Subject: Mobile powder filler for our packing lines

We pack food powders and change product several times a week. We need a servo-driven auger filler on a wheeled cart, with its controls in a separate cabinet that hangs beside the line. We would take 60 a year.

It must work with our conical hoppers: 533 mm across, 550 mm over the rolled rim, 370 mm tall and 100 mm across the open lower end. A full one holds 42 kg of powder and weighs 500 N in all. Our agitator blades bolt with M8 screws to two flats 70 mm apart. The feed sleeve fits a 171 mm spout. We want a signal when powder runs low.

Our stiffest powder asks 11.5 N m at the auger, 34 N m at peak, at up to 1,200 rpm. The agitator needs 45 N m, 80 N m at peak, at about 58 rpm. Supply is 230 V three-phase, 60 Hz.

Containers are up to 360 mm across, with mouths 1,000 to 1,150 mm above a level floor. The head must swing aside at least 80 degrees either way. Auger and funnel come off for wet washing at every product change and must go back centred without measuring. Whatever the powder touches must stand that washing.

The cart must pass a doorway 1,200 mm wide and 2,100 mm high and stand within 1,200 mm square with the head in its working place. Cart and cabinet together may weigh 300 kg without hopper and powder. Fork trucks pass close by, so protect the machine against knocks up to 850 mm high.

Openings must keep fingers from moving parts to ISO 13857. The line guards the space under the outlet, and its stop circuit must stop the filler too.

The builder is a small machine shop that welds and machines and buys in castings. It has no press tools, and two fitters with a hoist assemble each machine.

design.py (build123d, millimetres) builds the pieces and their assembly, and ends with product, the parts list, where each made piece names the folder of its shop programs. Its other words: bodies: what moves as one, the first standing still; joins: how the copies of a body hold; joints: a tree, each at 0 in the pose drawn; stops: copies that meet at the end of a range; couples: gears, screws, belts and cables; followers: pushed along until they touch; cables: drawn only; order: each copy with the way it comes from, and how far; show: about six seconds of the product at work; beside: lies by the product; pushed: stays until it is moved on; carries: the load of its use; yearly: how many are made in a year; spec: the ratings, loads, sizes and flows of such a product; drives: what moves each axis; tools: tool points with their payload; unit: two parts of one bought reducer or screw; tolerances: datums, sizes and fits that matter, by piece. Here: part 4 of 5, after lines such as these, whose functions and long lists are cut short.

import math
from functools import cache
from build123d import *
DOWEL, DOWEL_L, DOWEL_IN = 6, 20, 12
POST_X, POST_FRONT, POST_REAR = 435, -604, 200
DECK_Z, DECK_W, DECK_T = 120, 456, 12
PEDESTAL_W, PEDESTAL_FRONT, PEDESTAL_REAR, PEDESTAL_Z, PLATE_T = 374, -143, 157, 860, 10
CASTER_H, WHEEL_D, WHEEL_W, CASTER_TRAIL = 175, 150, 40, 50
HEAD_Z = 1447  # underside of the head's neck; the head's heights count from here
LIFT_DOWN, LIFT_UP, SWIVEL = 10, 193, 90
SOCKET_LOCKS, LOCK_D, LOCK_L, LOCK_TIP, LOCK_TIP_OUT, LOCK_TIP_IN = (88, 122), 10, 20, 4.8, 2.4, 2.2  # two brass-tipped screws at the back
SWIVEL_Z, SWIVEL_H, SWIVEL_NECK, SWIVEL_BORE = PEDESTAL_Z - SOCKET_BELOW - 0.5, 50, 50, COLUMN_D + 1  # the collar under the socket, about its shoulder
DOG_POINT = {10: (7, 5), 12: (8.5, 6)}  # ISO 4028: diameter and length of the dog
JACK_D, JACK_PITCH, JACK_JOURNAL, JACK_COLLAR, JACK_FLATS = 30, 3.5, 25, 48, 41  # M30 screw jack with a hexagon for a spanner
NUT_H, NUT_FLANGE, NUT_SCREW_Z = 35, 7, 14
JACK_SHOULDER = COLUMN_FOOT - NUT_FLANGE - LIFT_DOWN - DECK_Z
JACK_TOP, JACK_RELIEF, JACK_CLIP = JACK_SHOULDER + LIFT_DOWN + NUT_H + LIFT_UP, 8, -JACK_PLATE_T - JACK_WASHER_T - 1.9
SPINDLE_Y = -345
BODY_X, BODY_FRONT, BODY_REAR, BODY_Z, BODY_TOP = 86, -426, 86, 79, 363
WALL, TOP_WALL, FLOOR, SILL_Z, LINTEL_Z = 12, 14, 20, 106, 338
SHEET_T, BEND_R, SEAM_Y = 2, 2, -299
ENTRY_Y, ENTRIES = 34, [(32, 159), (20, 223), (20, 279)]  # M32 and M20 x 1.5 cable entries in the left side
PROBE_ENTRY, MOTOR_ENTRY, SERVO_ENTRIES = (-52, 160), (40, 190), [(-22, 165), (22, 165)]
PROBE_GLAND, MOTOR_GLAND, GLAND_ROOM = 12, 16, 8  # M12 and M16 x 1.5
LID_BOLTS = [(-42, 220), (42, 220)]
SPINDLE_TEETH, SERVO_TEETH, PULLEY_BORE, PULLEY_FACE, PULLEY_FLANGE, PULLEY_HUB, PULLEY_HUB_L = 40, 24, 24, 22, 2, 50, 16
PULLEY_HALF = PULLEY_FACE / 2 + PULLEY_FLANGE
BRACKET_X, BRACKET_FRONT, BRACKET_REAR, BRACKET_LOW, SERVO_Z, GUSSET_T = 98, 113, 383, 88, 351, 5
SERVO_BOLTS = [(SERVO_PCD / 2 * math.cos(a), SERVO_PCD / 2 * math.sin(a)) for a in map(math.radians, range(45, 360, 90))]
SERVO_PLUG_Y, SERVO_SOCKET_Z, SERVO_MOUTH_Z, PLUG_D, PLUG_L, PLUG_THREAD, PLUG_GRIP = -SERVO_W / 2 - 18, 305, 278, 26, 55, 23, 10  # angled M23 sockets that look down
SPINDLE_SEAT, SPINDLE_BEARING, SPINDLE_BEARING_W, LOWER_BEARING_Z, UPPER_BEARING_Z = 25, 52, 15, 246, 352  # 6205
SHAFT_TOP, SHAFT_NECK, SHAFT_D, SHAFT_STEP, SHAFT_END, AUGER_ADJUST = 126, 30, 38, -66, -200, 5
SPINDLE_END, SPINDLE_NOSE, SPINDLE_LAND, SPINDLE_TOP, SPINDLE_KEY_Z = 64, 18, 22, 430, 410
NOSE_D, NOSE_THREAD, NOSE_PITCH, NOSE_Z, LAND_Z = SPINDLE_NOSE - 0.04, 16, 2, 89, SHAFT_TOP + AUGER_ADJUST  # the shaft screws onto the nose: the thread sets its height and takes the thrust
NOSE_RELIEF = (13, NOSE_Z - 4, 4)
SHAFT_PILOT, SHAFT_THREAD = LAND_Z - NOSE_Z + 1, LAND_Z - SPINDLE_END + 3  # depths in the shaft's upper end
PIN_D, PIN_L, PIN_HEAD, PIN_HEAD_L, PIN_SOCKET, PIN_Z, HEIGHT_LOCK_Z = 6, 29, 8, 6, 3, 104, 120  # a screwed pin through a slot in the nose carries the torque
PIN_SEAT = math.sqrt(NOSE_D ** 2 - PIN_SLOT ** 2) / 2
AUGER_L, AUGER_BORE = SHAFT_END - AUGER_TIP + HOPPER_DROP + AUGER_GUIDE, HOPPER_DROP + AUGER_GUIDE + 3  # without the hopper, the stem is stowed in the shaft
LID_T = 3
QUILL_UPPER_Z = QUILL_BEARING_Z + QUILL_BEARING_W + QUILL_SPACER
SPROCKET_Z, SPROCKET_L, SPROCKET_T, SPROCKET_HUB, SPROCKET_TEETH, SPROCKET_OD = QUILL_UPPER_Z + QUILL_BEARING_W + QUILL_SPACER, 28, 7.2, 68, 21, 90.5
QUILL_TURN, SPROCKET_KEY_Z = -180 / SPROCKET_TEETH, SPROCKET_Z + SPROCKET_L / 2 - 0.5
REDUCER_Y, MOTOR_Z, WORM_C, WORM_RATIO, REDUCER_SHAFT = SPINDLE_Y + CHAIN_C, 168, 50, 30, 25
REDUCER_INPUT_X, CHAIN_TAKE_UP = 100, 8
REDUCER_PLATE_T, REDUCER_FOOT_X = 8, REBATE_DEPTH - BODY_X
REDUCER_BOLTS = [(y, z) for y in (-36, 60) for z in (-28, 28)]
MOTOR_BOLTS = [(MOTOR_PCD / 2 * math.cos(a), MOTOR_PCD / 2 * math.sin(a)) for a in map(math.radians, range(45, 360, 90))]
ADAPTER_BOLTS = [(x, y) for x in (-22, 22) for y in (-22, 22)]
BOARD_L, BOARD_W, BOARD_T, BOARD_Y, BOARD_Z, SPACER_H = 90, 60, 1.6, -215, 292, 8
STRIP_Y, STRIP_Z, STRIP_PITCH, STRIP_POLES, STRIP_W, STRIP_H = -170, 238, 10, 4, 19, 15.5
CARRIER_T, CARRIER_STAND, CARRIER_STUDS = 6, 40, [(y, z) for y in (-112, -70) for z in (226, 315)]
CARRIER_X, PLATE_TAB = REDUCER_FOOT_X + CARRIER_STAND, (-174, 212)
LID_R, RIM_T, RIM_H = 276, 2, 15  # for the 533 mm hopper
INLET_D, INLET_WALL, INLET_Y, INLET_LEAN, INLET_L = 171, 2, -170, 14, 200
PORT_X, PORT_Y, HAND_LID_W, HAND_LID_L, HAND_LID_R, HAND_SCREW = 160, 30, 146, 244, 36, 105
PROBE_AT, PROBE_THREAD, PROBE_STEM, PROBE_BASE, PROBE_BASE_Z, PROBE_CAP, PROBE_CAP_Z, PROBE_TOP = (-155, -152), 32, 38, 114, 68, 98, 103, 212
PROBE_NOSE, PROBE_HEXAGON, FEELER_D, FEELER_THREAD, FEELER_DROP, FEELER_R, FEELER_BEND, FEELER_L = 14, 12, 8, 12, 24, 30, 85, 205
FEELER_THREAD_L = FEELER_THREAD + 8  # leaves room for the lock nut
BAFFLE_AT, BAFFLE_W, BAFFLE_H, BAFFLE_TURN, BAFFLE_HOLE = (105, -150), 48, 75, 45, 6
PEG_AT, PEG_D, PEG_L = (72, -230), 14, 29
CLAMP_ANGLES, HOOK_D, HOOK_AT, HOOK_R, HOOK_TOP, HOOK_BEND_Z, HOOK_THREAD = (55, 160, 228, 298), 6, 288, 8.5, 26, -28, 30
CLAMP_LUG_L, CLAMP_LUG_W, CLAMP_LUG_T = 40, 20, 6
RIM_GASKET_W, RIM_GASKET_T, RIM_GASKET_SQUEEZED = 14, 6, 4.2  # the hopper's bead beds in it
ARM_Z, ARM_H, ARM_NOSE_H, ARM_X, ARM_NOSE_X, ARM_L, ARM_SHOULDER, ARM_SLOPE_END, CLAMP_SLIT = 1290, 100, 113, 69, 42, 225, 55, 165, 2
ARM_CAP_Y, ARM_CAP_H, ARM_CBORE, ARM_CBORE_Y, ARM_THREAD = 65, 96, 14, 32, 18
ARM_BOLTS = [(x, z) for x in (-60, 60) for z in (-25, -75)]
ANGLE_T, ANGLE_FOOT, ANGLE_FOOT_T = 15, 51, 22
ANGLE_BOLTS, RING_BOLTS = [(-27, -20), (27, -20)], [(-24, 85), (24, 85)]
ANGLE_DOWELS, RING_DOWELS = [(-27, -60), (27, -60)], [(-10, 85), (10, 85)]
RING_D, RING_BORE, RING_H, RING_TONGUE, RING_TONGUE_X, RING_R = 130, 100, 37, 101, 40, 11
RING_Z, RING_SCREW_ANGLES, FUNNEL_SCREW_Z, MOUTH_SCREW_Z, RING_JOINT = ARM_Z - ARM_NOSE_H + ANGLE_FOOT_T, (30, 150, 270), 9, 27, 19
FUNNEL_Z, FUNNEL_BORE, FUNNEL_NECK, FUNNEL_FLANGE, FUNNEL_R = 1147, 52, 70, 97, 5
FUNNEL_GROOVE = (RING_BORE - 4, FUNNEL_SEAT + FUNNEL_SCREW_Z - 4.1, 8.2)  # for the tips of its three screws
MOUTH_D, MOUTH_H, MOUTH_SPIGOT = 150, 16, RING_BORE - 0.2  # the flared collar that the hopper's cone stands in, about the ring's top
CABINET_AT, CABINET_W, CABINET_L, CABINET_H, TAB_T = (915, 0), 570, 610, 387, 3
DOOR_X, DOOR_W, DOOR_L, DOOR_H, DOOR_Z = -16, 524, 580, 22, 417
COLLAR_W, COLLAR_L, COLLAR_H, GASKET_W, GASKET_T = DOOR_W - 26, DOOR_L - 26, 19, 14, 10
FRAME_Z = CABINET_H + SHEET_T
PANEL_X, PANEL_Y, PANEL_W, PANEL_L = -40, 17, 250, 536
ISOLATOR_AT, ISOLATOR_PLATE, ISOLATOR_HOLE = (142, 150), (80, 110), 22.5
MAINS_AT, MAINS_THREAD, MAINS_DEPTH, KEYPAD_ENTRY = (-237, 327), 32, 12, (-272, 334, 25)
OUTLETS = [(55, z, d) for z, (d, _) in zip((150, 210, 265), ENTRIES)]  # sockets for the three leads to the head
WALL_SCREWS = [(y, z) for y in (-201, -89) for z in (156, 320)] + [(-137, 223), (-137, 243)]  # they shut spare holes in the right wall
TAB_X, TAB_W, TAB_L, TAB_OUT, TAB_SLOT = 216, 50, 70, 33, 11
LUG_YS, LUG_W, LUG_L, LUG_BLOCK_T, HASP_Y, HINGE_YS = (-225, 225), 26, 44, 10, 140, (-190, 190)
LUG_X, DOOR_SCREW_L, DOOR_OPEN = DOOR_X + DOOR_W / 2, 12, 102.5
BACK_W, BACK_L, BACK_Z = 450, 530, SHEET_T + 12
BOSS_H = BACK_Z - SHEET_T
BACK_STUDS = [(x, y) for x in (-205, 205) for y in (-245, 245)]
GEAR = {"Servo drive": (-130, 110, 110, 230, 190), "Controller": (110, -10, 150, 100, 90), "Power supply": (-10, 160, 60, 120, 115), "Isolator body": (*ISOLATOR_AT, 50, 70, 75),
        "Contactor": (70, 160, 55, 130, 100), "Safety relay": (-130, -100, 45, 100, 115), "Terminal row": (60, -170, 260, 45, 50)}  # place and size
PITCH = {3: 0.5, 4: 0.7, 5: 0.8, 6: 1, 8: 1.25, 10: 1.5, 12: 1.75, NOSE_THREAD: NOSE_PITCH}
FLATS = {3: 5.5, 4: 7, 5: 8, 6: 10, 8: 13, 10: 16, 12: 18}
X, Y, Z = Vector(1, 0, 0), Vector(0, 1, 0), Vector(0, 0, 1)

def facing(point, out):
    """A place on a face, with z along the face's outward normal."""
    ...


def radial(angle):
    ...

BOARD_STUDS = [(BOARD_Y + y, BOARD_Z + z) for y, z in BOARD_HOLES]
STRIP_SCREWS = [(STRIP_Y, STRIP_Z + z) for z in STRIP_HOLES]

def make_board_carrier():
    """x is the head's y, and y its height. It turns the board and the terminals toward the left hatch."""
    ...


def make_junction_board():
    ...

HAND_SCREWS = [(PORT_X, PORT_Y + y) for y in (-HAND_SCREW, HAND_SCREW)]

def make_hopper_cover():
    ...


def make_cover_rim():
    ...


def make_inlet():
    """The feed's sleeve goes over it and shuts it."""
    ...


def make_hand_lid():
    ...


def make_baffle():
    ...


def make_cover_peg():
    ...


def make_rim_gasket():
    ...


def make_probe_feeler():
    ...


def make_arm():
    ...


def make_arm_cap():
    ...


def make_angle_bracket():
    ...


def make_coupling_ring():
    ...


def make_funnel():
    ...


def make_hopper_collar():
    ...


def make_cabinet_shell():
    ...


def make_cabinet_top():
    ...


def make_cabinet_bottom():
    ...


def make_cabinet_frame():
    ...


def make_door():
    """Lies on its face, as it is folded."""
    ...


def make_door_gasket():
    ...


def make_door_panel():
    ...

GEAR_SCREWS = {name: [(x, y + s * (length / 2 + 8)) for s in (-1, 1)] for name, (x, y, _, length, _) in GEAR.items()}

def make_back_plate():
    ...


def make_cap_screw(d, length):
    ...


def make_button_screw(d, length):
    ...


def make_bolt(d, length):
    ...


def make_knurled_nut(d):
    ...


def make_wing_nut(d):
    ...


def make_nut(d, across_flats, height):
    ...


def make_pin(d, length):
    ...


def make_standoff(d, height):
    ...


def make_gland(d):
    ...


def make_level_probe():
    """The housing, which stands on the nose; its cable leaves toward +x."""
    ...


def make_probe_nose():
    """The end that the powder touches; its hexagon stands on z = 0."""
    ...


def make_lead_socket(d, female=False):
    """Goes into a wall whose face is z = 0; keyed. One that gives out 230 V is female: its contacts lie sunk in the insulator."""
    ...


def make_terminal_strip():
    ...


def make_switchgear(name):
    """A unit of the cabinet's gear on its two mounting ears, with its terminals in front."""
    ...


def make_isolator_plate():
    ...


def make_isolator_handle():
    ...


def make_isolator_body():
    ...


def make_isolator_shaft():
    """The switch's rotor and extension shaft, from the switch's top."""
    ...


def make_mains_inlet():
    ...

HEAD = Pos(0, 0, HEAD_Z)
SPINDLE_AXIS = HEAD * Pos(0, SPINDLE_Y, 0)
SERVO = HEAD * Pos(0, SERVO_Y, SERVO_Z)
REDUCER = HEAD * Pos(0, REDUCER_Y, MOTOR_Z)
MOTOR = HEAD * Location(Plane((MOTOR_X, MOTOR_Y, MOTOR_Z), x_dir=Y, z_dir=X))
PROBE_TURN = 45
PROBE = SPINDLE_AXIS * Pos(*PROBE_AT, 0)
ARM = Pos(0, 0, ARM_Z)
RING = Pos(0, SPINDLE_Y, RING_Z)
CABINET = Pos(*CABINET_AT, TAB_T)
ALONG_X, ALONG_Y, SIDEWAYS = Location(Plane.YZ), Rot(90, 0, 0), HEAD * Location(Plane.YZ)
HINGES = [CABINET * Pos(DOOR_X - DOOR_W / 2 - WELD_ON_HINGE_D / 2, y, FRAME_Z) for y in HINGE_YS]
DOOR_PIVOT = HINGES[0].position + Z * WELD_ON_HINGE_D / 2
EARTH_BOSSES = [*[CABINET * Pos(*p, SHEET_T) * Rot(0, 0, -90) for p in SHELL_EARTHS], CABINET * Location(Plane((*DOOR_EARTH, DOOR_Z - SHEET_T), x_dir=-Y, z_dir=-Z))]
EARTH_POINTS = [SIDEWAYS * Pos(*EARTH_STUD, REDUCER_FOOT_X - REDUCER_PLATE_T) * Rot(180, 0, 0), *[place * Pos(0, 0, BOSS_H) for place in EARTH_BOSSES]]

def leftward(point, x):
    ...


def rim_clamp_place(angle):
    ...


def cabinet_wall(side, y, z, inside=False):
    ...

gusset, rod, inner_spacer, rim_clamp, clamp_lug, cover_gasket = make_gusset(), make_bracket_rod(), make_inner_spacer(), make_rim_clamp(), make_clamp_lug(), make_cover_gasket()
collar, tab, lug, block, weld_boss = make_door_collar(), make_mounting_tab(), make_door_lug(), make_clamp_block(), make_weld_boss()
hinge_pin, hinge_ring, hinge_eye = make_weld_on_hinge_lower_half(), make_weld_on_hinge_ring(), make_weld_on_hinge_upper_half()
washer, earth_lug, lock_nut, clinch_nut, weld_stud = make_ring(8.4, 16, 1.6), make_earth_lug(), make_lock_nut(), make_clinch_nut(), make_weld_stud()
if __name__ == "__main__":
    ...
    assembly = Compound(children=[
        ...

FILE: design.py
        *[SIDEWAYS * Pos(*p, REDUCER_FOOT_X) * make_standoff(4, CARRIER_STAND) for p in CARRIER_STUDS],  # Carrier spacer
        SIDEWAYS * Pos(0, 0, CARRIER_X) * make_board_carrier(),  # Board carrier-1
        *[SIDEWAYS * Pos(*p, CARRIER_X + CARRIER_T) * make_cap_screw(4, 12) for p in CARRIER_STUDS],  # Carrier screw
        *[leftward(p, CARRIER_X) * make_standoff(3, SPACER_H) for p in BOARD_STUDS],  # Board spacer
        leftward((BOARD_Y, BOARD_Z), CARRIER_X - SPACER_H) * make_junction_board(),  # Junction board-1
        *[leftward(p, CARRIER_X - SPACER_H - BOARD_T) * make_cap_screw(3, 6) for p in BOARD_STUDS],  # Board screw
        leftward((STRIP_Y, STRIP_Z), CARRIER_X) * Rot(0, 0, 90) * make_terminal_strip(),  # Terminal strip-1
        *[leftward(p, CARRIER_X - 2.5) * make_cap_screw(3, 8) for p in STRIP_SCREWS],  # Strip screw
        *[place * earth_lug for place in EARTH_POINTS],  # Earth tag
        *[place * Pos(0, 0, 1) * make_cap_screw(6, 8) for place in EARTH_POINTS],  # Earth screw
        HEAD * facing((-BODY_X, ENTRY_Y, ENTRIES[0][1]), -X) * make_lead_socket(ENTRIES[0][0]),  # Servo socket-1
        HEAD * facing((-BODY_X, ENTRY_Y, ENTRIES[1][1]), -X) * make_lead_socket(ENTRIES[1][0]),  # Agitator socket-1
        HEAD * facing((-BODY_X, ENTRY_Y, ENTRIES[2][1]), -X) * make_lead_socket(ENTRIES[2][0]),  # Signal socket-1
        *[HEAD * facing((x, BODY_REAR, z), Y) * make_gland(MOTOR_GLAND) for x, z in SERVO_ENTRIES],  # Servo gland
        HEAD * facing((BODY_X, *MOTOR_ENTRY), X) * make_gland(MOTOR_GLAND),  # Motor gland-1
        HEAD * facing((PROBE_ENTRY[0], BODY_FRONT, PROBE_ENTRY[1]), -Y) * make_gland(PROBE_GLAND),  # Probe gland-1
        SPINDLE_AXIS * Pos(0, 0, -LID_T) * make_hopper_cover(),  # Hopper cover-1
        *[SPINDLE_AXIS * facing((x, y, -LID_T), -Z) * make_button_screw(6, 12) for x, y in LID_BOLTS],  # Hopper cover screw
        SPINDLE_AXIS * Pos(0, 0, -RIM_H) * make_cover_rim(),  # Cover rim-1
        SPINDLE_AXIS * Pos(0, INLET_Y, 0) * Rot(INLET_LEAN, 0, 0) * make_inlet(),  # Inlet-1
        SPINDLE_AXIS * Pos(*BAFFLE_AT, -LID_T) * Rot(0, 0, BAFFLE_TURN) * ALONG_Y * make_baffle(),  # Baffle-1
        SPINDLE_AXIS * Pos(*PEG_AT, -LID_T - PEG_L) * make_cover_peg(),  # Cover peg-1
        SPINDLE_AXIS * Pos(0, 0, -LID_T - RIM_GASKET_T) * make_rim_gasket(),  # Rim gasket-1
        SPINDLE_AXIS * Pos(PORT_X, PORT_Y, 0) * make_hand_lid(),  # Hand lid-1
        *[SPINDLE_AXIS * Pos(*p) * weld_stud for p in (*HAND_SCREWS, (PORT_X, PORT_Y, LID_T))],  # Lid stud
        *[SPINDLE_AXIS * Pos(*p, LID_T) * make_wing_nut(5) for p in HAND_SCREWS],  # Lid nut
        SPINDLE_AXIS * Pos(PORT_X, PORT_Y, LID_T + 1) * make_knurled_nut(5),  # Lid knob-1
        *[rim_clamp_place(a) * clamp_lug for a in CLAMP_ANGLES],  # Clamp lug
        *[rim_clamp_place(a) * rim_clamp for a in CLAMP_ANGLES],  # Rim clamp
        *[rim_clamp_place(a) * Pos(0, 0, CLAMP_LUG_T) * Rot(0, 0, 90) * make_wing_nut(HOOK_D) for a in CLAMP_ANGLES],  # Clamp nut
        PROBE * Rot(0, 0, PROBE_TURN) * make_level_probe(),  # Level probe-1
        PROBE * Rot(0, 0, PROBE_TURN) * make_probe_nose(),  # Probe nose-1
        PROBE * Pos(0, 0, -LID_T - 5) * make_nut(PROBE_THREAD, 36, 5),  # Probe nut-1
        PROBE * Pos(0, 0, -PROBE_NOSE) * make_probe_feeler(),  # Probe feeler-1
        PROBE * Pos(0, 0, -PROBE_NOSE - 4) * make_nut(FEELER_D, FLATS[FEELER_D], 4),  # Feeler nut-1
        ARM * make_arm(),  # Arm-1
        ARM * make_arm_cap(),  # Arm cap-1
        *[ARM * facing((x, ARM_CBORE_Y, z), Y) * make_cap_screw(8, 50) for x, z in ARM_BOLTS],  # Arm screw
        ARM * Pos(0, -ARM_L, 0) * make_angle_bracket(),  # Angle bracket-1
        *[ARM * facing((x, -ARM_L - ANGLE_T, z), -Y) * make_bolt(8, 30) for x, z in ANGLE_BOLTS],  # Angle bolt
        *[ARM * facing((x, DOWEL_IN - ARM_L, z), -Y) * make_pin(DOWEL, DOWEL_L) for x, z in ANGLE_DOWELS],  # Angle dowel
        RING * make_coupling_ring(),  # Coupling ring-1
        *[RING * Pos(x, y, RING_H) * make_bolt(8, 55) for x, y in RING_BOLTS],  # Ring bolt
        *[RING * Pos(x, y, -DOWEL_IN) * make_pin(DOWEL, DOWEL_L) for x, y in RING_DOWELS],  # Ring dowel
        RING * Pos(0, 0, RING_H) * make_hopper_collar(),  # Hopper collar-1
        *[RING * facing(radial(a) * (MOUTH_SPIGOT / 2 + 20) + Z * MOUTH_SCREW_Z, radial(a)) * make_bolt(8, 20) for a in RING_SCREW_ANGLES],  # Collar screw
        Pos(0, SPINDLE_Y, FUNNEL_Z) * make_funnel(),  # Funnel-1
        *[RING * facing(radial(a) * (FUNNEL_GROOVE[0] / 2 + 20) + Z * FUNNEL_SCREW_Z, radial(a)) * make_bolt(8, 20) for a in RING_SCREW_ANGLES],  # Funnel screw
        CABINET * make_cabinet_shell(),  # Cabinet shell-1
        CABINET * Pos(0, CABINET_L / 2, 0) * ALONG_Y * make_cabinet_top(),  # Cabinet top-1
        CABINET * Pos(0, SHEET_T - CABINET_L / 2, 0) * ALONG_Y * make_cabinet_bottom(),  # Cabinet bottom-1
        CABINET * Pos(0, 0, CABINET_H) * make_cabinet_frame(),  # Cabinet frame-1
        *[CABINET * Pos(DOOR_X, 0, FRAME_Z) * Rot(0, 0, a) * Pos(-COLLAR_W / 2, -COLLAR_L / 2, 0) * collar for a in (0, 180)],  # Door collar
        *[CABINET * Rot(0, 0, a) * Pos(s * TAB_X, CABINET_L / 2, -TAB_T) * tab for a in (180, 0) for s in (-1, 1)],  # Mounting tab
        *[CABINET * Pos(LUG_X + LUG_W / 2, y, FRAME_Z) * block for y in LUG_YS],  # Clamp block
        *[CABINET * Pos(*p, SHEET_T) * weld_boss for p in BACK_STUDS],  # Weld boss
        *[place * weld_boss for place in EARTH_BOSSES],  # Earth boss
        CABINET * Pos(0, 0, BACK_Z) * make_back_plate(),  # Back plate-1
        *[CABINET * Pos(*p, BACK_Z + SHEET_T) * make_button_screw(6, 10) for p in BACK_STUDS],  # Back plate screw
        CABINET * Pos(*GEAR["Servo drive"][:2], BACK_Z + SHEET_T) * make_switchgear("Servo drive"),  # Servo drive-1
        CABINET * Pos(*GEAR["Controller"][:2], BACK_Z + SHEET_T) * make_switchgear("Controller"),  # Controller-1
        CABINET * Pos(*GEAR["Power supply"][:2], BACK_Z + SHEET_T) * make_switchgear("Power supply"),  # Power supply-1
        CABINET * Pos(*GEAR["Contactor"][:2], BACK_Z + SHEET_T) * make_switchgear("Contactor"),  # Contactor-1
        CABINET * Pos(*GEAR["Safety relay"][:2], BACK_Z + SHEET_T) * make_switchgear("Safety relay"),  # Safety relay-1
        CABINET * Pos(*GEAR["Terminal row"][:2], BACK_Z + SHEET_T) * make_switchgear("Terminal row"),  # Terminal row-1
        *[CABINET * Pos(*p, BACK_Z + SHEET_T + 3) * make_button_screw(4, 8) for pair in GEAR_SCREWS.values() for p in pair],  # Gear screw
        *[CABINET * facing((*p, BACK_Z), -Z) * clinch_nut for pair in GEAR_SCREWS.values() for p in pair],  # Gear nut
        CABINET * facing((MAINS_AT[0], -CABINET_L / 2, MAINS_AT[1]), -Y) * make_mains_inlet(),  # Mains inlet-1
        CABINET * facing((MAINS_AT[0], SHEET_T - CABINET_L / 2, MAINS_AT[1]), Y) * make_nut(MAINS_THREAD, 36, 5),  # Inlet nut-1
        cabinet_wall(-1, *KEYPAD_ENTRY[:2]) * make_lead_socket(KEYPAD_ENTRY[2]),  # Keypad socket-1
        cabinet_wall(-1, *KEYPAD_ENTRY[:2], inside=True) * make_nut(KEYPAD_ENTRY[2], 30, 4),  # Keypad nut-1
        cabinet_wall(-1, *OUTLETS[0][:2]) * make_lead_socket(OUTLETS[0][2], female=True),  # Servo outlet-1
        cabinet_wall(-1, *OUTLETS[1][:2]) * make_lead_socket(OUTLETS[1][2], female=True),  # Agitator outlet-1
        cabinet_wall(-1, *OUTLETS[2][:2]) * make_lead_socket(OUTLETS[2][2]),  # Signal outlet-1
        cabinet_wall(-1, *OUTLETS[0][:2], inside=True) * make_nut(OUTLETS[0][2], 36, 5),  # Servo outlet nut-1
        *[cabinet_wall(-1, y, z, inside=True) * make_nut(d, 24, 4) for y, z, d in OUTLETS[1:]],  # Outlet nut
        *[cabinet_wall(1, *p) * make_button_screw(4, 8) for p in WALL_SCREWS],  # Wall screw
        *[cabinet_wall(1, *p, inside=True) * make_nut(4, FLATS[4], 3.2) for p in WALL_SCREWS],  # Wall nut
        CABINET * Pos(DOOR_X, 0, DOOR_Z) * Rot(0, 180, 0) * make_door(),  # Door-1
        CABINET * Pos(DOOR_X, 0, DOOR_Z - SHEET_T - GASKET_T) * make_door_gasket(),  # Door gasket-1

        CABINET * Pos(PANEL_X, PANEL_Y, DOOR_Z) * make_door_panel(),  # Door panel-1
        *[CABINET * Pos(LUG_X + LUG_W / 2, y, FRAME_Z + LUG_BLOCK_T) * lug for y in (*LUG_YS, HASP_Y)],  # Door lug
        *[CABINET * Pos(LUG_X + LUG_W / 2, y, FRAME_Z + LUG_BLOCK_T + TAB_T) * make_bolt(6, DOOR_SCREW_L) for y in LUG_YS],  # Door screw
        *[place * hinge_pin for place in HINGES],  # Hinge pin
        *[place * hinge_ring for place in HINGES],  # Hinge ring
        *[place * hinge_eye for place in HINGES],  # Hinge eye
        CABINET * Pos(*ISOLATOR_AT, DOOR_Z) * make_isolator_plate(),  # Isolator plate-1
        CABINET * Pos(*ISOLATOR_AT, DOOR_Z + 16.2) * make_isolator_handle(),  # Isolator handle-1
        CABINET * Pos(*ISOLATOR_AT, DOOR_Z - SHEET_T - 5) * make_nut(22, 27, 5),  # Isolator nut-1
        CABINET * Pos(*ISOLATOR_AT, BACK_Z + SHEET_T) * make_isolator_body(),  # Isolator body-1
        CABINET * Pos(*ISOLATOR_AT, BACK_Z + SHEET_T + GEAR["Isolator body"][-1]) * make_isolator_shaft(),  # Isolator shaft-1
    ])

# ================================================================ product
CREAM, YELLOW, STAINLESS, ALUMINIUM, ZINC = "#d9d6bd paint", "#d8dc1e paint", "stainless steel", "aluminium", "zinc steel"
S235, DC01, SS304, AL6061, AL5052, A356 = "mild steel S235", "steel DC01", "stainless steel 304", "aluminium 6061-T6", "aluminium 5052-H32", "aluminium A356"


def made(material, finish, *names):
    return {name: {"folder": name.lower().replace(" ", "_"), "material": material, "finish": finish} for name in names}


def bought(what, material, finish, grams, **more):
    return {"bought": what, "material": material, "finish": finish, "grams": grams, **more}


def thread(male, d, start, way, length, pitch=None):
    return {"male": male, "d": d, "pitch": pitch or PITCH[d], "from": list(Vector(start)), "to": list(Vector(start) + way * length)}


def all_of(name, count):
    return [f"{name}-{k + 1}" for k in range(count)]


def one(*names):
    return [f"{name}-1" for name in names]


def joined(how, first, *others):
    return [[first, other, how] for other in others]


def put(copies, way=None, travel=60, **more):
    return {"put": [copies] if isinstance(copies, str) else copies, **({"from": list(way), "travel": travel} if way else {}), **more}


def led(copies, *moves):
    """Put in along several straight moves, given from its place outward."""
    return put(copies, path=[list(move) for move in moves])


def group(name, *steps):
    return {"group": name, "steps": list(steps)}


def from_sides(copies, travel=40):
    half = len(copies) // 2
    return [put(copies[:half], -X, travel), put(copies[half:], X, travel)]


def hinge(name, on, moves, at, axis=Z, **more):
    return {"name": name, "type": "hinge", "on": on, "moves": moves, "at": list(at), "axis": list(axis), **more}


def cable(body, origin, d, colour, *points):
    return {"d": d, "finish": f"{colour} rubber", "through": [[body, list(origin.position + Vector(p)), list(way)] for p, way in points]}


SERVO_UNIT = "AC servo motor 230 V 1.5 kW, 2000 rpm, 7.2 N m, peak 21.5 N m, encoder 2000 pulses, face flange FT165"
MOTOR_UNIT = "induction motor IEC 71, face flange FT130, 230 V three-phase 0.37 kW, 1725 rpm, 2.05 N m, fan cooled"
REDUCER_UNIT = "worm gearbox reducer size 50, 30:1, 80 N m, input bore 14, output shaft 25"
PROBE_UNIT = "capacitance level probe 24 V DC 2 W, PNP output, M32 x 1.5, with stainless steel nose"
RIGID_UNIT, SWIVEL_UNIT = "fixed castor, rubber 150 x 40, plate 100 x 100, 200 kg", "swivel castor with total brake, rubber 150 x 40, plate 100 x 100, 200 kg, pedal within 125 mm of the swivel's axis"
HANDLE_UNIT, HINGE_UNIT = "door-coupling rotary handle for a 22 mm hole, red on yellow, with detents", "weld-on bullet hinge 12 x 60, 30 kg a pair"
QUILL_BEARING_UNIT, THRUST_UNIT = "ball bearing 6009-2RS, 45 x 75 x 16", "thrust ball bearing 51105, 25 x 42 x 11"
LOCK_UNIT, ISOLATOR_UNIT = "set screw with brass tip M10 x 20, socket 5", "isolator switch 3-pole 400 V 25 A, base mounted, with square extension shaft"

pieces = {
    **made(S235, CREAM, "Runner", "Runner cap", "Cross tube", "Deck", "Jack plate", "Leg", "Long rail", "Short rail", "Pedestal top", "Riser", "Shelf", "Bracket back", "Motor plate", "Gusset", "Window tunnel",
           "Mounting tab", "Door lug", "Clamp block"),
    **made(AL6061, CREAM, "Motor adapter"),
    **made(S235, YELLOW, "Post foot", "Post", "Post cap"),
    **made(S235, ZINC, "Reducer plate", "Jack stop", "Swivel collar"),
    **made(DC01, CREAM, "Tray", "Cabinet shell", "Cabinet top", "Cabinet bottom", "Cabinet frame", "Door collar", "Door"),
    **made("galvanised steel DX51D", ZINC, "Back plate"),
    **made(AL5052, CREAM, "Front cover", "Left cover", "Right cover", "Top cover"),
    **made(AL5052, "#8c8c8c paint", "Door panel"),
    **made(A356, CREAM, "Head"),
    **made(A356, ALUMINIUM, "Socket"),
    **made(AL6061, ALUMINIUM, "Column", "Spindle housing", "Bearing cap", "Bearing sleeve", "Board carrier", "Arm", "Arm cap", "Angle bracket"),
    **made(SS304, STAINLESS, "Bracket rod", "Spindle", "Auger shaft", "Auger", "Drive pin", "Quill", "Quill housing", "Inner spacer", "Outer spacer", "Hopper cover", "Cover rim", "Inlet",
           "Hand lid", "Baffle", "Cover peg", "Rim clamp", "Clamp lug", "Probe feeler", "Coupling ring", "Hopper collar", "Funnel"),
    **made("acetal (POM)", "black plastic", "Liner"),
    **made("steel C45", "blackened steel", "Jack screw", "Thrust cover"),
    **made("phosphor bronze", "bronze", "Jack nut"),
    **made("foam", "black rubber", "Door gasket", "Cover gasket"),
    **made("rubber NBR", "black rubber", "Neck gasket"),
    **made("foam", "light grey rubber", "Rim gasket"),  # closed-cell silicone, food grade
    **made("FR4", "green", "Junction board"),
    **made(S235, CREAM, "Window lug"),
    **made("PC", "clear", "Window pane"),
    **{name: {"bought": size} for size, names in {
        "ISO10642 M8x40": ["Caster screw"], "ISO7040 M8": ["Caster nut"], "ISO4762 M10x16": ["Socket screw"], "ISO4026 M12x16": ["Head lock"],
        "ISO4017 M10x25": ["Stop bolt"], "ISO7089 M24": ["Jack washer"], "ISO7380 M6x16": ["Nut screw"], "ISO7380 M4x10": ["Side screw", "Front screw"], "ISO7380 M6x12": ["Tray screw", "Hopper cover screw"],
        "ISO7380 M4x8": ["Top screw", "Gear screw", "Wall screw"], "ISO4762 M8x25": ["Rod screw", "Cartridge screw"], "ISO4017 M8x20": ["Rod lock", "Motor bolt", "Reducer bolt", "Plate bolt", "Funnel screw", "Collar screw"],
        "ISO10642 M10x25": ["Servo screw"], "ISO4026 M6x10": ["Pulley screw"], "ISO4026 M6x6": ["Height lock"], "ISO4026 M6x16": ["Sprocket screw"], "ISO7380 M6x20": ["Quill screw"],
        "ISO7089 M8": ["Plate washer"], "ISO4762 M3x6": ["Board screw"], "ISO4762 M3x8": ["Strip screw"], "ISO4762 M4x12": ["Carrier screw"],
        "CLINCH M4": ["Tray nut", "Gear nut"], "DIN315 M5": ["Lid nut"], "ISO4035 M8": ["Feeler nut"], "ISO4762 M6x8": ["Earth screw"], "ISO4762 M6x20": ["Adapter screw"], "ISO4762 M8x50": ["Arm screw"],
        "ISO4017 M8x30": ["Angle bolt"], "ISO4017 M8x55": ["Ring bolt"], "ISO7380 M6x10": ["Back plate screw"], "ISO4017 M6x12": ["Door screw"], "ISO2338 6x20": ["Angle dowel", "Ring dowel"],
        "ISO2338 8x20": ["Column pin", "Stop pin"], "ISO4026 M8x12": ["Auger lock"], "ISO4017 M8x40": ["Tension bolt"], "ISO4032 M8": ["Tension nut"], "ISO7380 M5x16": ["Gusset screw"], "ISO4032 M4": ["Wall nut"],
        "DIN315 M6": ["Clamp nut"], "DIN466 M5": ["Lid knob"], "ORING 84x2": ["Housing O-ring"],
        "ISO2338 8x14": ["Bayonet pin"], "GLAND M16": ["Motor gland", "Servo gland"], "GLAND M12": ["Probe gland"], "BEARING 6205": ["Spindle bearing outer", "Spindle bearing inner"]}.items() for name in names},
    "Rigid fork": bought(RIGID_UNIT, "steel", ZINC, 700),
    "Front wheel": bought(RIGID_UNIT, "aluminium", "grey steel", 450),
    "Front tyre": bought(RIGID_UNIT, "rubber", "black rubber", 350),
    "Swivel plate": bought(SWIVEL_UNIT, "steel", ZINC, 420),
    "Swivel fork": bought(SWIVEL_UNIT, "steel", ZINC, 700),
    "Rear wheel": bought(SWIVEL_UNIT, "aluminium", "grey steel", 450),
    "Rear tyre": bought(SWIVEL_UNIT, "rubber", "black rubber", 350),
    "Thrust seat": bought(THRUST_UNIT, "bearing steel 100Cr6", "ground steel", 22.2),
    "Thrust balls": bought(THRUST_UNIT, "bearing steel 100Cr6 balls in a pressed steel cage", "bright steel", 15.0),
    "Thrust race": bought(THRUST_UNIT, "bearing steel 100Cr6", "ground steel", 22.8),
    "Quill bearing outer": bought(QUILL_BEARING_UNIT, "steel", "steel", 165),
    "Quill bearing inner": bought(QUILL_BEARING_UNIT, "steel", "steel", 80),
    "Jack circlip": bought("external circlip DIN 471 25 x 1.2", "spring steel", "black steel", 2, flexible=True),
    "Quill circlip": bought("external circlip DIN 471 45 x 1.75", "spring steel", "black steel", 8, flexible=True),
    "Housing circlip": bought("internal circlip DIN 472 75 x 2.5", "spring steel", "black steel", 19, flexible=True),
    "Quill seal": bought("rotary shaft seal 55 x 75 x 8, FKM", "rubber", "black rubber", 36),
    "Shaft seal": bought("rotary shaft seal 30 x 47 x 7, FKM", "rubber", "black rubber", 16),
    "Floor seal": bought("rotary shaft seal 30 x 37 x 4, FKM", "rubber", "black rubber", 3),
    "Roof seal": bought("rotary shaft seal 22 x 28 x 4, FKM", "rubber", "black rubber", 2),
    "Pane screw": bought("flanged button head screw ISO 7380-2 M4 x 10, stainless A2, with nylon locking patch DIN 267-28", SS304, STAINLESS, 1.6, threads=[thread(True, 4, (0, 0, 0), -Z, 10)]),
    "Column lock": bought(LOCK_UNIT, "steel, 45H", "black steel", 7.5, threads=[thread(True, LOCK_D, (0, 0, LOCK_TIP_OUT), Z, LOCK_L - LOCK_TIP_OUT)]),
    "Column lock tip": bought(LOCK_UNIT, "brass", "brass", 0.7),
    **{name: bought(f"set screw with dog point ISO 4028 M{d} x {length}", "steel, 45H", "black steel", grams, threads=[thread(True, d, (0, 0, 0), -Z, length - DOG_POINT[d][1])])
       for name, d, length, grams in (("Swivel lock", 10, 16, 6), ("Column key", 12, 20, 11))},
    "Quill bush": bought("sintered bronze bush 30 x 38 x 30", "sintered bronze", "bronze", 88),
    "Pulley key": bought("parallel key DIN 6885 A 8 x 7 x 32", "steel C45", "steel", 13),
    "Sprocket key": bought("parallel key DIN 6885 A 8 x 7 x 25", "steel C45", "steel", 10),
    "Belt": bought("timing belt round-tooth 8 mm, 20 wide, endless, 1480 long, 185 teeth", "rubber", "black rubber", 150, flexible=True),
    "Servo pulley": bought("timing pulley HTD 8M, 24 teeth, 20 mm belt, bore 24, keyway", "steel", "blackened steel", 600,
                           threads=[thread(False, 6, (PULLEY_HUB / 2, 0, -PULLEY_HALF - PULLEY_HUB_L / 2), -X, 10)]),
    "Spindle pulley": bought("timing pulley HTD 8M, 40 teeth, 20 mm belt, bore 24, keyway", "aluminium", ALUMINIUM, 580,
                             threads=[thread(False, 6, (PULLEY_HUB / 2, 0, PULLEY_HALF + PULLEY_HUB_L / 2), -X, 10)]),
    "Chain": bought("roller chain 08B-1, simplex, 56 pitches", "steel", "grey steel", 500),
    "Quill sprocket": bought("sprocket 08B-1, 21 teeth, bore 45, keyway 8", "steel C45", "steel", 540),
    "Drive sprocket": bought("sprocket 08B-1, 21 teeth, bore 25, keyway 8", "steel C45", "steel", 780, threads=[thread(False, 6, (0, SPROCKET_HUB / 2, SPROCKET_L - 9), -Y, 20)]),
    "Servo case": bought(SERVO_UNIT, "aluminium", "black paint", 11500, threads=[*[thread(False, 10, (x, y, 0), -Z, 20) for x, y in SERVO_BOLTS],
                         *[thread(True, PLUG_THREAD, (x, SERVO_PLUG_Y, SERVO_MOUTH_Z - SERVO_Z), Z, PLUG_GRIP + 2, 1) for x, _ in SERVO_ENTRIES]]),
    "Servo plug": bought("circular cable plug M23 x 1, keyed, with a power or a signal insert", "brass", "nickel", 110, threads=[thread(False, PLUG_THREAD, (0, 0, 0), Z, PLUG_GRIP, 1)]),
    "Servo encoder": bought(SERVO_UNIT, "aluminium", "#1c1c1e paint", 1800),
    "Servo rotor": bought(SERVO_UNIT, "steel", "steel", 4200),
    "Motor frame": bought(MOTOR_UNIT, "steel", "#d8cfa4 paint", 6200, threads=[thread(False, 8, (x, y, 0), Z, 16) for x, y in MOTOR_BOLTS]),
    "Motor rotor": bought(MOTOR_UNIT, "steel", "black steel", 2100),
    "Motor cowl": bought(MOTOR_UNIT, "ABS", "#4a4848 plastic", 180),
    "Motor grille": bought(MOTOR_UNIT, "ABS", "#d8cfa4 plastic", 25),
    "Reducer case": bought(REDUCER_UNIT, "aluminium", CREAM, 2600, threads=[*[thread(False, 8, (REDUCER_FOOT_X, y, z), X, 16) for y, z in REDUCER_BOLTS],
                                                                            *[thread(False, 6, (REDUCER_INPUT_X, WORM_C + y, z), -X, 14) for y, z in ADAPTER_BOLTS]]),
    "Reducer worm": bought(REDUCER_UNIT, "steel", "steel", 450),
    "Reducer wheel": bought(REDUCER_UNIT, "steel", "bronze", 1400),
    "Level probe": bought(PROBE_UNIT, "aluminium", "#8d9090 paint", 1220),
    "Probe nose": bought(PROBE_UNIT, SS304, STAINLESS, 220,
                          threads=[thread(True, PROBE_THREAD, (0, 0, 0), -Z, PROBE_NOSE, 1.5), thread(False, FEELER_D, (0, 0, -PROBE_NOSE), Z, FEELER_THREAD + 2)]),
    "Probe nut": bought("lock nut M32 x 1.5", STAINLESS, STAINLESS, 13, threads=[thread(False, PROBE_THREAD, (0, 0, 0), Z, 5, 1.5)]),
    **{name: bought(f"lock nut M{d} x 1.5", "steel", ZINC, grams, threads=[thread(False, d, (0, 0, 0), Z, height, 1.5)])
       for name, d, height, grams in (("Inlet nut", MAINS_THREAD, 5, 13), ("Servo outlet nut", OUTLETS[0][2], 5, 13), ("Outlet nut", OUTLETS[1][2], 4, 6), ("Keypad nut", KEYPAD_ENTRY[2], 4, 9))},
    "Mains inlet": bought("mains inlet plug, three-phase and earth, 230 V 16 A, M32 x 1.5", "zinc", "grey steel", 180, threads=[thread(True, MAINS_THREAD, (0, 0, 0), -Z, MAINS_DEPTH, 1.5)]),
    "Lid stud": bought("weld stud M5 x 12, ISO 13918 PT, stainless A2", SS304, STAINLESS, 1.6, threads=[thread(True, 5, (0, 0, 2), Z, 10)]),
    **{name: bought(f"male-female hexagon standoff M{d} x {height} + {2 * d}, {FLATS[d]} across flats, brass", "brass", "brass", grams,
                    threads=[thread(True, d, (0, 0, 0), -Z, 2 * d), thread(False, d, (0, 0, height), -Z, 2 * d)])
       for name, d, height, grams in (("Board spacer", 3, SPACER_H, 2), ("Carrier spacer", 4, CARRIER_STAND, 14))},
    "Terminal strip": bought("terminal strip 4 mm2, 4 poles, 400 V 16 A", "PA6", "white plastic", 14),
    "Earth tag": bought("tubular cable lug, 2.5 mm2, for M6", "copper", "tin", 1.4),
    **{name: bought(f"panel socket M{d} x 1.5, {rating}", "brass", finish, grams, threads=[thread(True, d, (0, 0, 0), -Z, WALL + 4, 1.5)])
       for names, d, rating, finish, grams in ((("Servo socket",), ENTRIES[0][0], "4 pins, 400 V 25 A", "nickel", 70),
                                               (("Servo outlet",), ENTRIES[0][0], "4 female contacts, finger-safe, 400 V 25 A", "nickel", 70),
                                               (("Agitator socket",), ENTRIES[1][0], "4 pins, 400 V 10 A", "nickel", 30),
                                               (("Agitator outlet",), ENTRIES[1][0], "4 female contacts, finger-safe, 400 V 10 A", "nickel", 30),
                                               (("Signal socket", "Signal outlet"), ENTRIES[2][0], "12 pins, 30 V 2 A", "nickel", 30),
                                               (("Keypad socket",), KEYPAD_ENTRY[2], "19 pins, 30 V 2 A", "black paint", 45)) for name in names},
    **{name: bought("weld boss M6, 14 x 12", "mild steel", "steel", 12, threads=[thread(False, 6, (0, 0, BOSS_H), -Z, 10)]) for name in ("Weld boss", "Earth boss")},
    "Hinge pin": bought(HINGE_UNIT, "mild steel", CREAM, 32),
    "Hinge ring": bought(HINGE_UNIT, "brass", "brass", 0.6),
    "Hinge eye": bought(HINGE_UNIT, "mild steel", CREAM, 19),
    "Isolator plate": bought(HANDLE_UNIT, "ABS", "#e6c81e plastic", 60, threads=[thread(True, 22, (0, 0, 0), -Z, SHEET_T + 10, 1.5)]),
    "Isolator nut": bought("lock nut M22 x 1.5", "PA6", "black plastic", 2, threads=[thread(False, 22, (0, 0, 0), Z, 5, 1.5)]),
    "Isolator handle": bought(HANDLE_UNIT, "PA6", "#a01820 plastic", 40),
    "Isolator body": bought(ISOLATOR_UNIT, "PA6", "black plastic", 200),
    "Isolator shaft": bought(ISOLATOR_UNIT, "steel", ZINC, 170),
    "Servo drive": bought("servo drive module 230 V three-phase, 8 A, peak 24 A, with braking resistor and safe torque off", "aluminium", "grey paint", 4200),
    "Controller": bought("PLC 24 V 8 W, with counter input and relay outputs", "ABS", "dark grey plastic", 550),
    "Power supply": bought("power supply 230 V to 24 V DC 60 W", "aluminium", ALUMINIUM, 600),
    "Contactor": bought("contactor 3-pole 230 V 9 A with overload relay, coil 24 V", "PA6", "grey plastic", 550),
    "Safety relay": bought("safety relay 24 V, 3 contacts 6 A", "PA6", "yellow plastic", 300),
    "Terminal row": bought("row of terminals and fuse holders 400 V 20 A", "PA6", "grey plastic", 500),
}
pieces["Jack screw"]["threads"] = [thread(True, JACK_D, (0, 0, JACK_SHOULDER + JACK_RELIEF), Z, JACK_TOP - JACK_SHOULDER - JACK_RELIEF, JACK_PITCH)]
pieces["Probe feeler"]["threads"] = [thread(True, FEELER_D, (0, 0, FEELER_THREAD), -Z, FEELER_THREAD_L)]
pieces["Jack nut"]["threads"] = [thread(False, JACK_D, (0, 0, -NUT_FLANGE), Z, NUT_H, JACK_PITCH)]
pieces["Rim clamp"]["threads"] = [thread(True, HOOK_D, (0, 0, HOOK_TOP), -Z, HOOK_THREAD)]
pieces["Spindle"]["threads"] = [thread(True, NOSE_THREAD, (0, 0, SPINDLE_END), Z, NOSE_RELIEF[1] - SPINDLE_END)]
pieces["Drive pin"]["threads"] = [thread(True, PIN_HEAD, (0, 0, 0), Z, PIN_HEAD_L)]
pieces["Auger shaft"]["threads"] = [thread(False, NOSE_THREAD, (0, 0, SHAFT_TOP - SHAFT_PILOT), -Z, SHAFT_THREAD - SHAFT_PILOT),
                                    thread(False, PIN_HEAD, (SHAFT_NECK / 2, 0, PIN_Z), -X, SHAFT_NECK / 2 - PIN_SEAT)]
for name in ("Bayonet pin", "Auger lock", "Lid knob", "Clamp nut", "Quill screw", "Hopper cover screw", "Feeler nut"):  # A2, at the powder
    pieces[name].update(material=SS304, finish=STAINLESS)

bodies = {
    "cart": one("Deck"),
    "thrust cage": one("Thrust balls"),
    "swivel collar": [*one("Swivel collar", "Stop pin"), *all_of("Column key", 2)],
    "jack": one("Jack screw", "Thrust race", "Thrust cover", "Jack washer", "Jack circlip", "Jack stop", "Stop bolt"),
    "head": [*one("Column", "Jack nut", "Head", "Front cover", "Left cover", "Right cover", "Tray", "Top cover", "Bracket back", "Motor plate", "Servo case", "Servo encoder", "Belt",
                  "Spindle housing", "Bearing cap", "Bearing sleeve", "Quill housing", "Outer spacer", "Housing circlip", "Quill seal", "Chain", "Reducer case", "Motor frame", "Motor cowl", "Motor grille",
                  "Reducer plate", "Board carrier", "Feeler nut", "Junction board", "Terminal strip", "Earth tag", "Earth screw", "Servo socket", "Agitator socket", "Signal socket", "Motor gland", "Probe gland", "Motor adapter", "Window tunnel",
                  "Hopper cover", "Cover rim", "Inlet", "Baffle", "Hand lid", "Level probe", "Probe nose", "Probe nut", "Probe feeler", "Arm", "Arm cap", "Angle bracket", "Coupling ring", "Funnel",
                  "Hopper collar", "Floor seal", "Roof seal", "Neck gasket", "Housing O-ring", "Tension bolt", "Tension nut", "Cover peg", "Rim gasket", "Lid knob"),
             *[copy for name, count in {
                 "Nut screw": 2, "Head lock": 2, "Side screw": 16, "Front screw": 6, "Tray screw": 4, "Top screw": 4, "Gusset": 2, "Bracket rod": 4, "Rod screw": 4, "Rod lock": 4,
                 "Servo screw": 4, "Cartridge screw": 4, "Spindle bearing outer": 2, "Quill screw": 4, "Quill bearing outer": 2, "Motor bolt": 4, "Reducer bolt": 4, "Plate washer": 4,
                 "Plate bolt": 4, "Board spacer": 4, "Board screw": 4, "Strip screw": 2, "Servo gland": 2, "Hopper cover screw": 2, "Lid stud": 3, "Lid nut": 2, "Rim clamp": 4, "Clamp nut": 4,
                 "Tray nut": 4, "Carrier spacer": 4, "Carrier screw": 4, "Clamp lug": 4, "Column pin": 2, "Cover gasket": 2, "Gusset screw": 4, "Servo plug": 2, "Angle dowel": 2, "Ring dowel": 2, "Collar screw": 3,
                 "Adapter screw": 4, "Arm screw": 4, "Angle bolt": 2, "Ring bolt": 2, "Funnel screw": 3, "Window lug": 4, "Window pane": 2, "Pane screw": 4}.items() for copy in all_of(name, count)]],
    "servo rotor": one("Servo rotor", "Pulley key", "Servo pulley", "Pulley screw"),
    "spindle": [*one("Spindle", "Spindle pulley"), "Pulley key-2", "Pulley screw-2", *all_of("Spindle bearing inner", 2)],
    "auger shaft": one("Auger shaft", "Height lock", "Auger", "Bayonet pin", "Auger lock"),
    "drive pin": one("Drive pin"),
    "quill": [*one("Quill", "Quill bush", "Shaft seal", "Sprocket key", "Quill sprocket", "Quill circlip"), *all_of("Quill bearing inner", 2), *all_of("Inner spacer", 2)],
    "reducer output": [*one("Reducer wheel", "Drive sprocket", "Sprocket screw"), "Sprocket key-2"],
    "agitator rotor": one("Motor rotor", "Reducer worm"),
    "door": [*one("Door", "Door gasket", "Door panel", "Isolator plate", "Isolator nut"), *all_of("Door lug", 3), *all_of("Hinge eye", 2), "Earth boss-3", "Earth tag-4", "Earth screw-4"],
    "isolator": one("Isolator handle"),
    "isolator shaft": one("Isolator shaft"),
    **{f"door screw {k}": [f"Door screw-{k}"] for k in (1, 2)},
    **{f"front wheel {k}": [f"Front wheel-{k}", f"Front tyre-{k}"] for k in (1, 2)},
    **{f"fork {k}": [f"Swivel fork-{k}"] for k in (1, 2)},
    **{f"rear wheel {k}": [f"Rear wheel-{k}", f"Rear tyre-{k}"] for k in (1, 2)},
}

joins = [  # MIG on the cart, posts and bracket, TIG on stainless and on the cabinet
    *joined("weld", "Runner-1", "Runner cap-1", "Runner cap-3", "Cross tube-1", "Cross tube-2", "Deck-1", "Riser-1", "Riser-3"),
    *joined("weld", "Runner-2", "Runner cap-2", "Runner cap-4", "Cross tube-1", "Cross tube-2", "Deck-1", "Riser-2", "Riser-4"),
    *joined("weld", "Cross tube-1", "Deck-1", "Jack plate-1", "Leg-1", "Leg-2"),
    *joined("weld", "Cross tube-2", "Jack plate-1", "Leg-3", "Leg-4"),
    *joined("weld", "Long rail-1", "Leg-1", "Leg-2"), *joined("weld", "Long rail-2", "Leg-3", "Leg-4"),
    *joined("weld", "Short rail-1", "Leg-1", "Leg-3"), *joined("weld", "Short rail-2", "Leg-2", "Leg-4"),
    *joined("weld", "Pedestal top-1", *all_of("Long rail", 2), *all_of("Short rail", 2)),
    *[[f"{a}-{k}", f"{b}-{k}", "weld"] for a, b in (("Riser", "Shelf"), ("Post foot", "Post"), ("Post", "Post cap")) for k in (1, 2, 3, 4)],
    *joined("weld", "Bracket back-1", "Motor plate-1", *all_of("Gusset", 2)), *joined("weld", "Motor plate-1", *all_of("Gusset", 2)),
    *joined("weld", "Hopper cover-1", *one("Cover rim", "Inlet", "Baffle", "Cover peg"), *all_of("Lid stud", 2), *all_of("Clamp lug", 4)), ["Hand lid-1", "Lid stud-3", "weld"],
    *joined("weld", "Cabinet shell-1", *one("Cabinet top", "Cabinet bottom", "Cabinet frame"), *all_of("Mounting tab", 4), *all_of("Weld boss", 4), *all_of("Earth boss", 2)),
    *joined("weld", "Cabinet frame-1", *one("Cabinet top", "Cabinet bottom"), *all_of("Door collar", 2), *all_of("Clamp block", 2), *all_of("Hinge pin", 2)),
    *joined("weld", "Door-1", *all_of("Door lug", 3), *all_of("Hinge eye", 2), "Earth boss-3"),
    *joined("glue", "Door-1", *one("Door gasket", "Door panel")),
    ["Rim gasket-1", "Hopper cover-1", "glue"], ["Cover gasket-1", "Left cover-1", "glue"], ["Cover gasket-2", "Right cover-1", "glue"], ["Neck gasket-1", "Reducer case-1", "press"],
    *joined("weld", "Window tunnel-1", *all_of("Window lug", 4)),  # 2 mm TIG fillets above and below each lug, which leave the pane's seat flat
    ["Window tunnel-1", "Head-1", "glue"],  # bedded in food-grade silicone, which fills its play; its two seals centre it on the shafts while that cures
    *joined("press", "Window tunnel-1", *one("Floor seal", "Roof seal")),
    ["Liner-1", "Socket-1", "press"], ["Bayonet pin-1", "Auger shaft-1", "press"], ["Stop pin-1", "Swivel collar-1", "press"], ["Column pin-1", "Head-1", "press"],
    # The ring's two dowel holes are made last: centred on the auger shaft by a mandrel and bolted tight, it is drilled and reamed from below through the bracket's foot,
    # then taken off and reamed out to its slip fit.
    *joined("press", "Arm-1", "Column pin-2", *all_of("Angle dowel", 2)), *joined("press", "Angle bracket-1", *all_of("Ring dowel", 2)),
    # The bearing seats are ground to SEAT_LIMITS and the thrust race's seat is j6; all are drawn and programmed at their nominal size, as are the seats of bush and seals
    ["Thrust race-1", "Jack screw-1", "press"], *joined("press", "Spindle-1", *all_of("Spindle bearing inner", 2)),
    *joined("press", "Quill-1", *all_of("Quill bearing inner", 2), *one("Quill bush", "Shaft seal")),
    ["Quill seal-1", "Quill housing-1", "press"], *joined("press", "Tray-1", *all_of("Tray nut", 4)), *joined("press", "Back plate-1", *all_of("Gear nut", 2 * len(GEAR))),
    ["Arm-1", "Column-1", "clamp"], ["Arm cap-1", "Column-1", "clamp"],
]

# Head locks (11 N m), column keys, pulley and sprocket screws and the jack's stop bolt are set with threadlocker.
# The jack holds the height and the swivel lock (8 N m) the angle; the column locks (3 N m) only take up the liner's play.
JACK_TURN, NOSE_TURN, PIN_OUT = -360 / JACK_PITCH, 360 / NOSE_PITCH, 360 * PIN_L / PITCH[PIN_HEAD]  # degrees for a mm of lift; to take the pin out
joints = [
    hinge("swivel", "cart", "swivel collar", (0, 0, SWIVEL_Z), range=[-SWIVEL, SWIVEL], holds_by=one("Swivel lock", "Swivel collar")),
    {"name": "column", "type": "slide", "on": "swivel collar", "moves": "head", "at": [0, 0, PEDESTAL_Z], "axis": list(Z), "range": [-LIFT_DOWN, LIFT_UP], "holds_by": one("Column lock tip", "Column")},
    hinge("jack", "cart", "jack", (0, 0, DECK_Z), range=[LIFT_UP * JACK_TURN, -LIFT_DOWN * JACK_TURN]),
    hinge("thrust cage", "cart", "thrust cage", (0, 0, DECK_Z)),
    hinge("auger", "head", "spindle", (0, SPINDLE_Y, HEAD_Z + UPPER_BEARING_Z)),
    hinge("servo rotor", "head", "servo rotor", SERVO.position),
    # The height is set in the upper 10 mm of the thread, a millimetre to the half turn; unscrewed further, the shaft comes down out of the quill for washing.
    # Pin and height lock are reached with the isolator off and the right pane unscrewed. Pane screws take 0.5 N m and no liquid lock, which would craze the pane.
    {"name": "auger height", "type": "screw", "on": "spindle", "moves": "auger shaft", "at": [0, SPINDLE_Y, HEAD_Z + NOSE_Z], "axis": list(Z), "pitch": NOSE_PITCH,
     "range": [(SPINDLE_END - SHAFT_TOP) * NOSE_TURN, AUGER_ADJUST * NOSE_TURN], "comes_out": True, "holds_by": one("Height lock", "Spindle"), "after": {"drive pin": PIN_OUT}},
    {"name": "drive pin", "type": "screw", "on": "auger shaft", "moves": "drive pin", "at": [PIN_SEAT, SPINDLE_Y, HEAD_Z + PIN_Z], "axis": list(X), "pitch": PITCH[PIN_HEAD],
     "range": [0, PIN_OUT], "comes_out": True},
    hinge("agitator", "head", "quill", (0, SPINDLE_Y, HEAD_Z + QUILL_UPPER_Z)),
    hinge("reducer output", "head", "reducer output", REDUCER.position),
    hinge("agitator rotor", "head", "agitator rotor", MOTOR.position, X),
    *[{"name": f"door screw {k}", "type": "screw", "on": "cart", "moves": f"door screw {k}", "at": list(CABINET.position + Vector(LUG_X + LUG_W / 2, y, FRAME_Z)), "axis": list(Z),
       "pitch": PITCH[6], "range": [0, 360 * DOOR_SCREW_L], "comes_out": True} for k, y in enumerate(LUG_YS, 1)],
    hinge("door", "cart", "door", DOOR_PIVOT, Y, range=[-DOOR_OPEN, 0], holds_by="hand", after={f"door screw {k}": 360 * DOOR_SCREW_L for k in (1, 2)}),
    hinge("isolator", "door", "isolator", CABINET.position + Vector(*ISOLATOR_AT, DOOR_Z), range=[-90, 0], holds_by=one("Isolator handle", "Isolator plate")),
    hinge("isolator shaft", "cart", "isolator shaft", CABINET.position + Vector(*ISOLATOR_AT, BACK_Z), range=[-90, 0], holds_by=one("Isolator shaft", "Isolator body")),
    *[joint for k, s in ((1, -1), (2, 1)) for joint in (
        hinge(f"front wheel {k}", "cart", f"front wheel {k}", (s * POST_X, POST_FRONT, WHEEL_D / 2), X),
        hinge(f"caster {k}", "cart", f"fork {k}", (s * POST_X, POST_REAR, CASTER_H)),
        hinge(f"rear wheel {k}", f"fork {k}", f"rear wheel {k}", (s * POST_X, POST_REAR + CASTER_TRAIL, WHEEL_D / 2), X))],
]

order = [
    put("Runner-1"), put(all_of("Cross tube", 2), X), put("Runner-2", X), put("Deck-1", Z), put("Jack plate-1", Z),
    put(["Runner cap-1", "Runner cap-2"], -Y), put(["Runner cap-3", "Runner cap-4"], Y),
    put(["Riser-1", "Riser-3"], -X), put(["Riser-2", "Riser-4"], X), put(all_of("Shelf", 4), Z),
    put(all_of("Leg", 4), Z), put(all_of("Long rail", 2), Z, 100), put(all_of("Short rail", 2), Z, 100), put("Pedestal top-1", Z),
    *[step for k in (1, 2, 3, 4) for step in (group(f"post {k}", put(f"Post foot-{k}"), put(f"Post-{k}", Z), put(f"Post cap-{k}", Z)), put(f"@post {k}", Z))],
    *[put([f"Rigid fork-{k}", f"Front wheel-{k}", f"Front tyre-{k}"], -Z) for k in (1, 2)],
    *[put([f"Swivel plate-{k}", f"Swivel fork-{k}", f"Rear wheel-{k}", f"Rear tyre-{k}"], -Z) for k in (1, 2)],
    put(all_of("Caster screw", 16), Z), put(all_of("Caster nut", 16), -Z, 15),
    put(one("Thrust seat", "Thrust balls", "Thrust race"), Z), put("Thrust cover-1", Z), put("Jack screw-1", Z), put("Jack washer-1", -Z, 20), put("Jack circlip-1", -Z, 20), put("Jack nut-1", Z, 260), put("Jack stop-1", Z), put("Stop bolt-1", Z),
    put("Socket-1", Z, 150), put(all_of("Socket screw", 4), Z), put("Liner-1", Z, 230),
    group("swivel collar", put("Swivel collar-1"), put("Stop pin-1", Z)), put("@swivel collar", -Z), put("Swivel lock-1", Y, 25),
    put("Column-1", Z, 860), put("Nut screw-1", -Y, 25), put("Nut screw-2", Y, 25), put(all_of("Column key", 2), Y, 30), *[put([f"Column lock-{k}", f"Column lock tip-{k}"], Y) for k in (1, 2)],
    group("head",
          put("Head-1"),
          group("hopper cover", put("Hopper cover-1"), put("Cover rim-1", -Z), put("Inlet-1", Z), put(one("Baffle", "Cover peg"), -Z), put(all_of("Lid stud", 2) + all_of("Clamp lug", 4), Z),
                put("Rim gasket-1", -Z, 90), put(all_of("Rim clamp", 4), -Z), put(all_of("Clamp nut", 4), Z),
                put(one("Level probe", "Probe nose"), Z), put("Probe nut-1", -Z), group("feeler", put("Probe feeler-1"), put("Feeler nut-1", Z)), put("@feeler", -Z),
                group("lid", put("Hand lid-1"), put("Lid stud-3", Z), put("Lid knob-1", Z)), put("@lid", Z), put(all_of("Lid nut", 2), Z)),
          led("@hopper cover", -Z * 2, -Y * 560), put(all_of("Hopper cover screw", 2), -Z),
          group("quill",
                put("Quill housing-1"), put("Housing O-ring-1", Z), put(["Quill bearing outer-2", "Quill bearing inner-2"], -Z, 80), put(one("Outer spacer", "Inner spacer"), -Z),
                put(one("Quill bearing outer", "Quill bearing inner"), -Z), put("Housing circlip-1", -Z), put("Quill seal-1", -Z),
                put("Quill-1", -Z, 120), put("Quill bush-1", -Z), put("Shaft seal-1", -Z), put("Inner spacer-2", Z), put("Sprocket key-1", radial(QUILL_TURN), 20)),
          put("@quill", -Z, 120), put(all_of("Quill screw", 4), -Z),
          led("Quill sprocket-1", Z * 70, Y * 130, X * 160), led("Quill circlip-1", Z * 50, Y * 130, X * 160),
          group("plate", put("Reducer plate-1"), put(all_of("Carrier spacer", 4), X), put("Board carrier-1", X), put(all_of("Carrier screw", 4), X)),
          group("reducer", put(one("Reducer case", "Reducer worm", "Reducer wheel")), put("Sprocket key-2", X, 20), put("Drive sprocket-1", -Z), put("Sprocket screw-1", Y)),
          led("@reducer", Z * 65, X * 200), put("@plate", -X, 100), put(all_of("Reducer bolt", 4), -X), put(all_of("Plate washer", 4), -X), put(all_of("Plate bolt", 4), -X),
          put(all_of("Board spacer", 4), -X, 80), put("Junction board-1", -X, 80), put(all_of("Board screw", 4), -X, 80),
          put("Terminal strip-1", -X, 80), put(all_of("Strip screw", 2), -X, 80), put("Earth tag-1", -X), put("Earth screw-1", -X),
          put("Chain-1", in_place="wound"),  # led round both sprockets and closed with its connecting link
          group("tunnel", put("Window tunnel-1"), *from_sides(all_of("Window lug", 4), 20), put("Floor seal-1", -Z, 20), put("Roof seal-1", Z, 20)), put("@tunnel", X, 180),
          put("Spindle housing-1", Z, 140),
          group("spindle", put("Spindle-1"), put(one("Spindle bearing outer", "Spindle bearing inner"), -Z, 200), put("Bearing sleeve-1", Z, 180),
                put(["Spindle bearing outer-2", "Spindle bearing inner-2"], Z, 100)),
          put("@spindle", Z, 320), put("Bearing cap-1", Z, 80), put(all_of("Cartridge screw", 4), Z),
          group("auger shaft", put("Auger shaft-1"), put("Bayonet pin-1", Y, 20)), put("@auger shaft", -Z, 200), put("Drive pin-1", X, 130), put("Height lock-1", X, 100),
          put(one("Servo socket", "Agitator socket", "Signal socket"), -X), put(all_of("Servo gland", 2), Y), put("Neck gasket-1", X),
          group("left cover", put("Left cover-1"), put("Cover gasket-1", X)), group("right cover", put("Right cover-1"), put("Cover gasket-2", -X)),
          put("@left cover", -X), put("@right cover", X), led("Front cover-1", -Y * 4, Z * 300),
          *from_sides(all_of("Side screw", 16), 12), put(all_of("Front screw", 6), -Y, 12), put("Motor gland-1", X, 12), put("Probe gland-1", -Y, 12),
          *from_sides(all_of("Window pane", 2), 20), *from_sides(all_of("Pane screw", 4), 20),
          put("Motor adapter-1", X), put(all_of("Adapter screw", 4), X), put(one("Motor frame", "Motor rotor", "Motor cowl", "Motor grille"), X),
          led(["Motor bolt-1", "Motor bolt-2"], -X * 21, Z * 60), led(["Motor bolt-3", "Motor bolt-4"], -X * 21, -Z * 60),
          group("bracket", put("Bracket back-1"), *from_sides(all_of("Gusset", 2)), *from_sides(all_of("Gusset screw", 4)), put("Motor plate-1", Z)),
          group("tension bolt", put("Tension bolt-1"), put("Tension nut-1", -Y)), put("@tension bolt", Y), put(all_of("Bracket rod", 4), Y, 80), put("@bracket", Y, 80),
          put(all_of("Rod screw", 4), Y), *from_sides(all_of("Rod lock", 4), 25),  # the rods are screwed tight while they stand in their bores, which lines them up
          put(one("Servo case", "Servo encoder", "Servo rotor"), -Z, 300), put(all_of("Servo screw", 4), Z), put(all_of("Servo plug", 2), -Z, 210),
          put("Pulley key-1", X, 20), put("Servo pulley-1", Z), put("Pulley screw-1", X),
          group("tray", put("Tray-1"), put(["Tray nut-1", "Tray nut-2"], X), put(["Tray nut-3", "Tray nut-4"], -X)),
          put("@tray", Z, 90), put(all_of("Tray screw", 4), Z), put("Pulley key-2", X, 20), put("Spindle pulley-1", Z), put("Pulley screw-2", X, 20),
          put("Belt-1", in_place="wound"),  # endless: it goes on together with the spindle's pulley, and the tension bolt then jacks the bracket back
          put("Top cover-1", Z, 100), *from_sides(all_of("Top screw", 4))),
    put("@head", Z, 400), put("Column pin-1", -Y, 25), put(all_of("Head lock", 2), Y),
    group("arm", put("Arm-1"), put("Column pin-2", Y, 20), put(all_of("Angle dowel", 2), -Y, 20)),
    led("@arm", -Y * 62, X * 200), put("Arm cap-1", Y), put(all_of("Arm screw", 4), Y),
    group("ring", put("Angle bracket-1"), put(all_of("Ring dowel", 2), Z, 20), put("Coupling ring-1", Z), put(all_of("Ring bolt", 2), Z), put("Hopper collar-1", Z),
          *[put(f"Collar screw-{k + 1}", radial(a), 30) for k, a in enumerate(RING_SCREW_ANGLES)]),
    led("@ring", -Y * 10, -Z * 150), put(all_of("Angle bolt", 2), -Y, 35),
    put("Auger-1", -Z, AUGER_L + 20, turn={"at": list(SPINDLE_AXIS.position), "axis": list(Z), "angle": 90}), put("Auger lock-1", X, 20),
    put("Funnel-1", -Z, 100), *[put(f"Funnel screw-{k + 1}", radial(a), 30) for k, a in enumerate(RING_SCREW_ANGLES)],
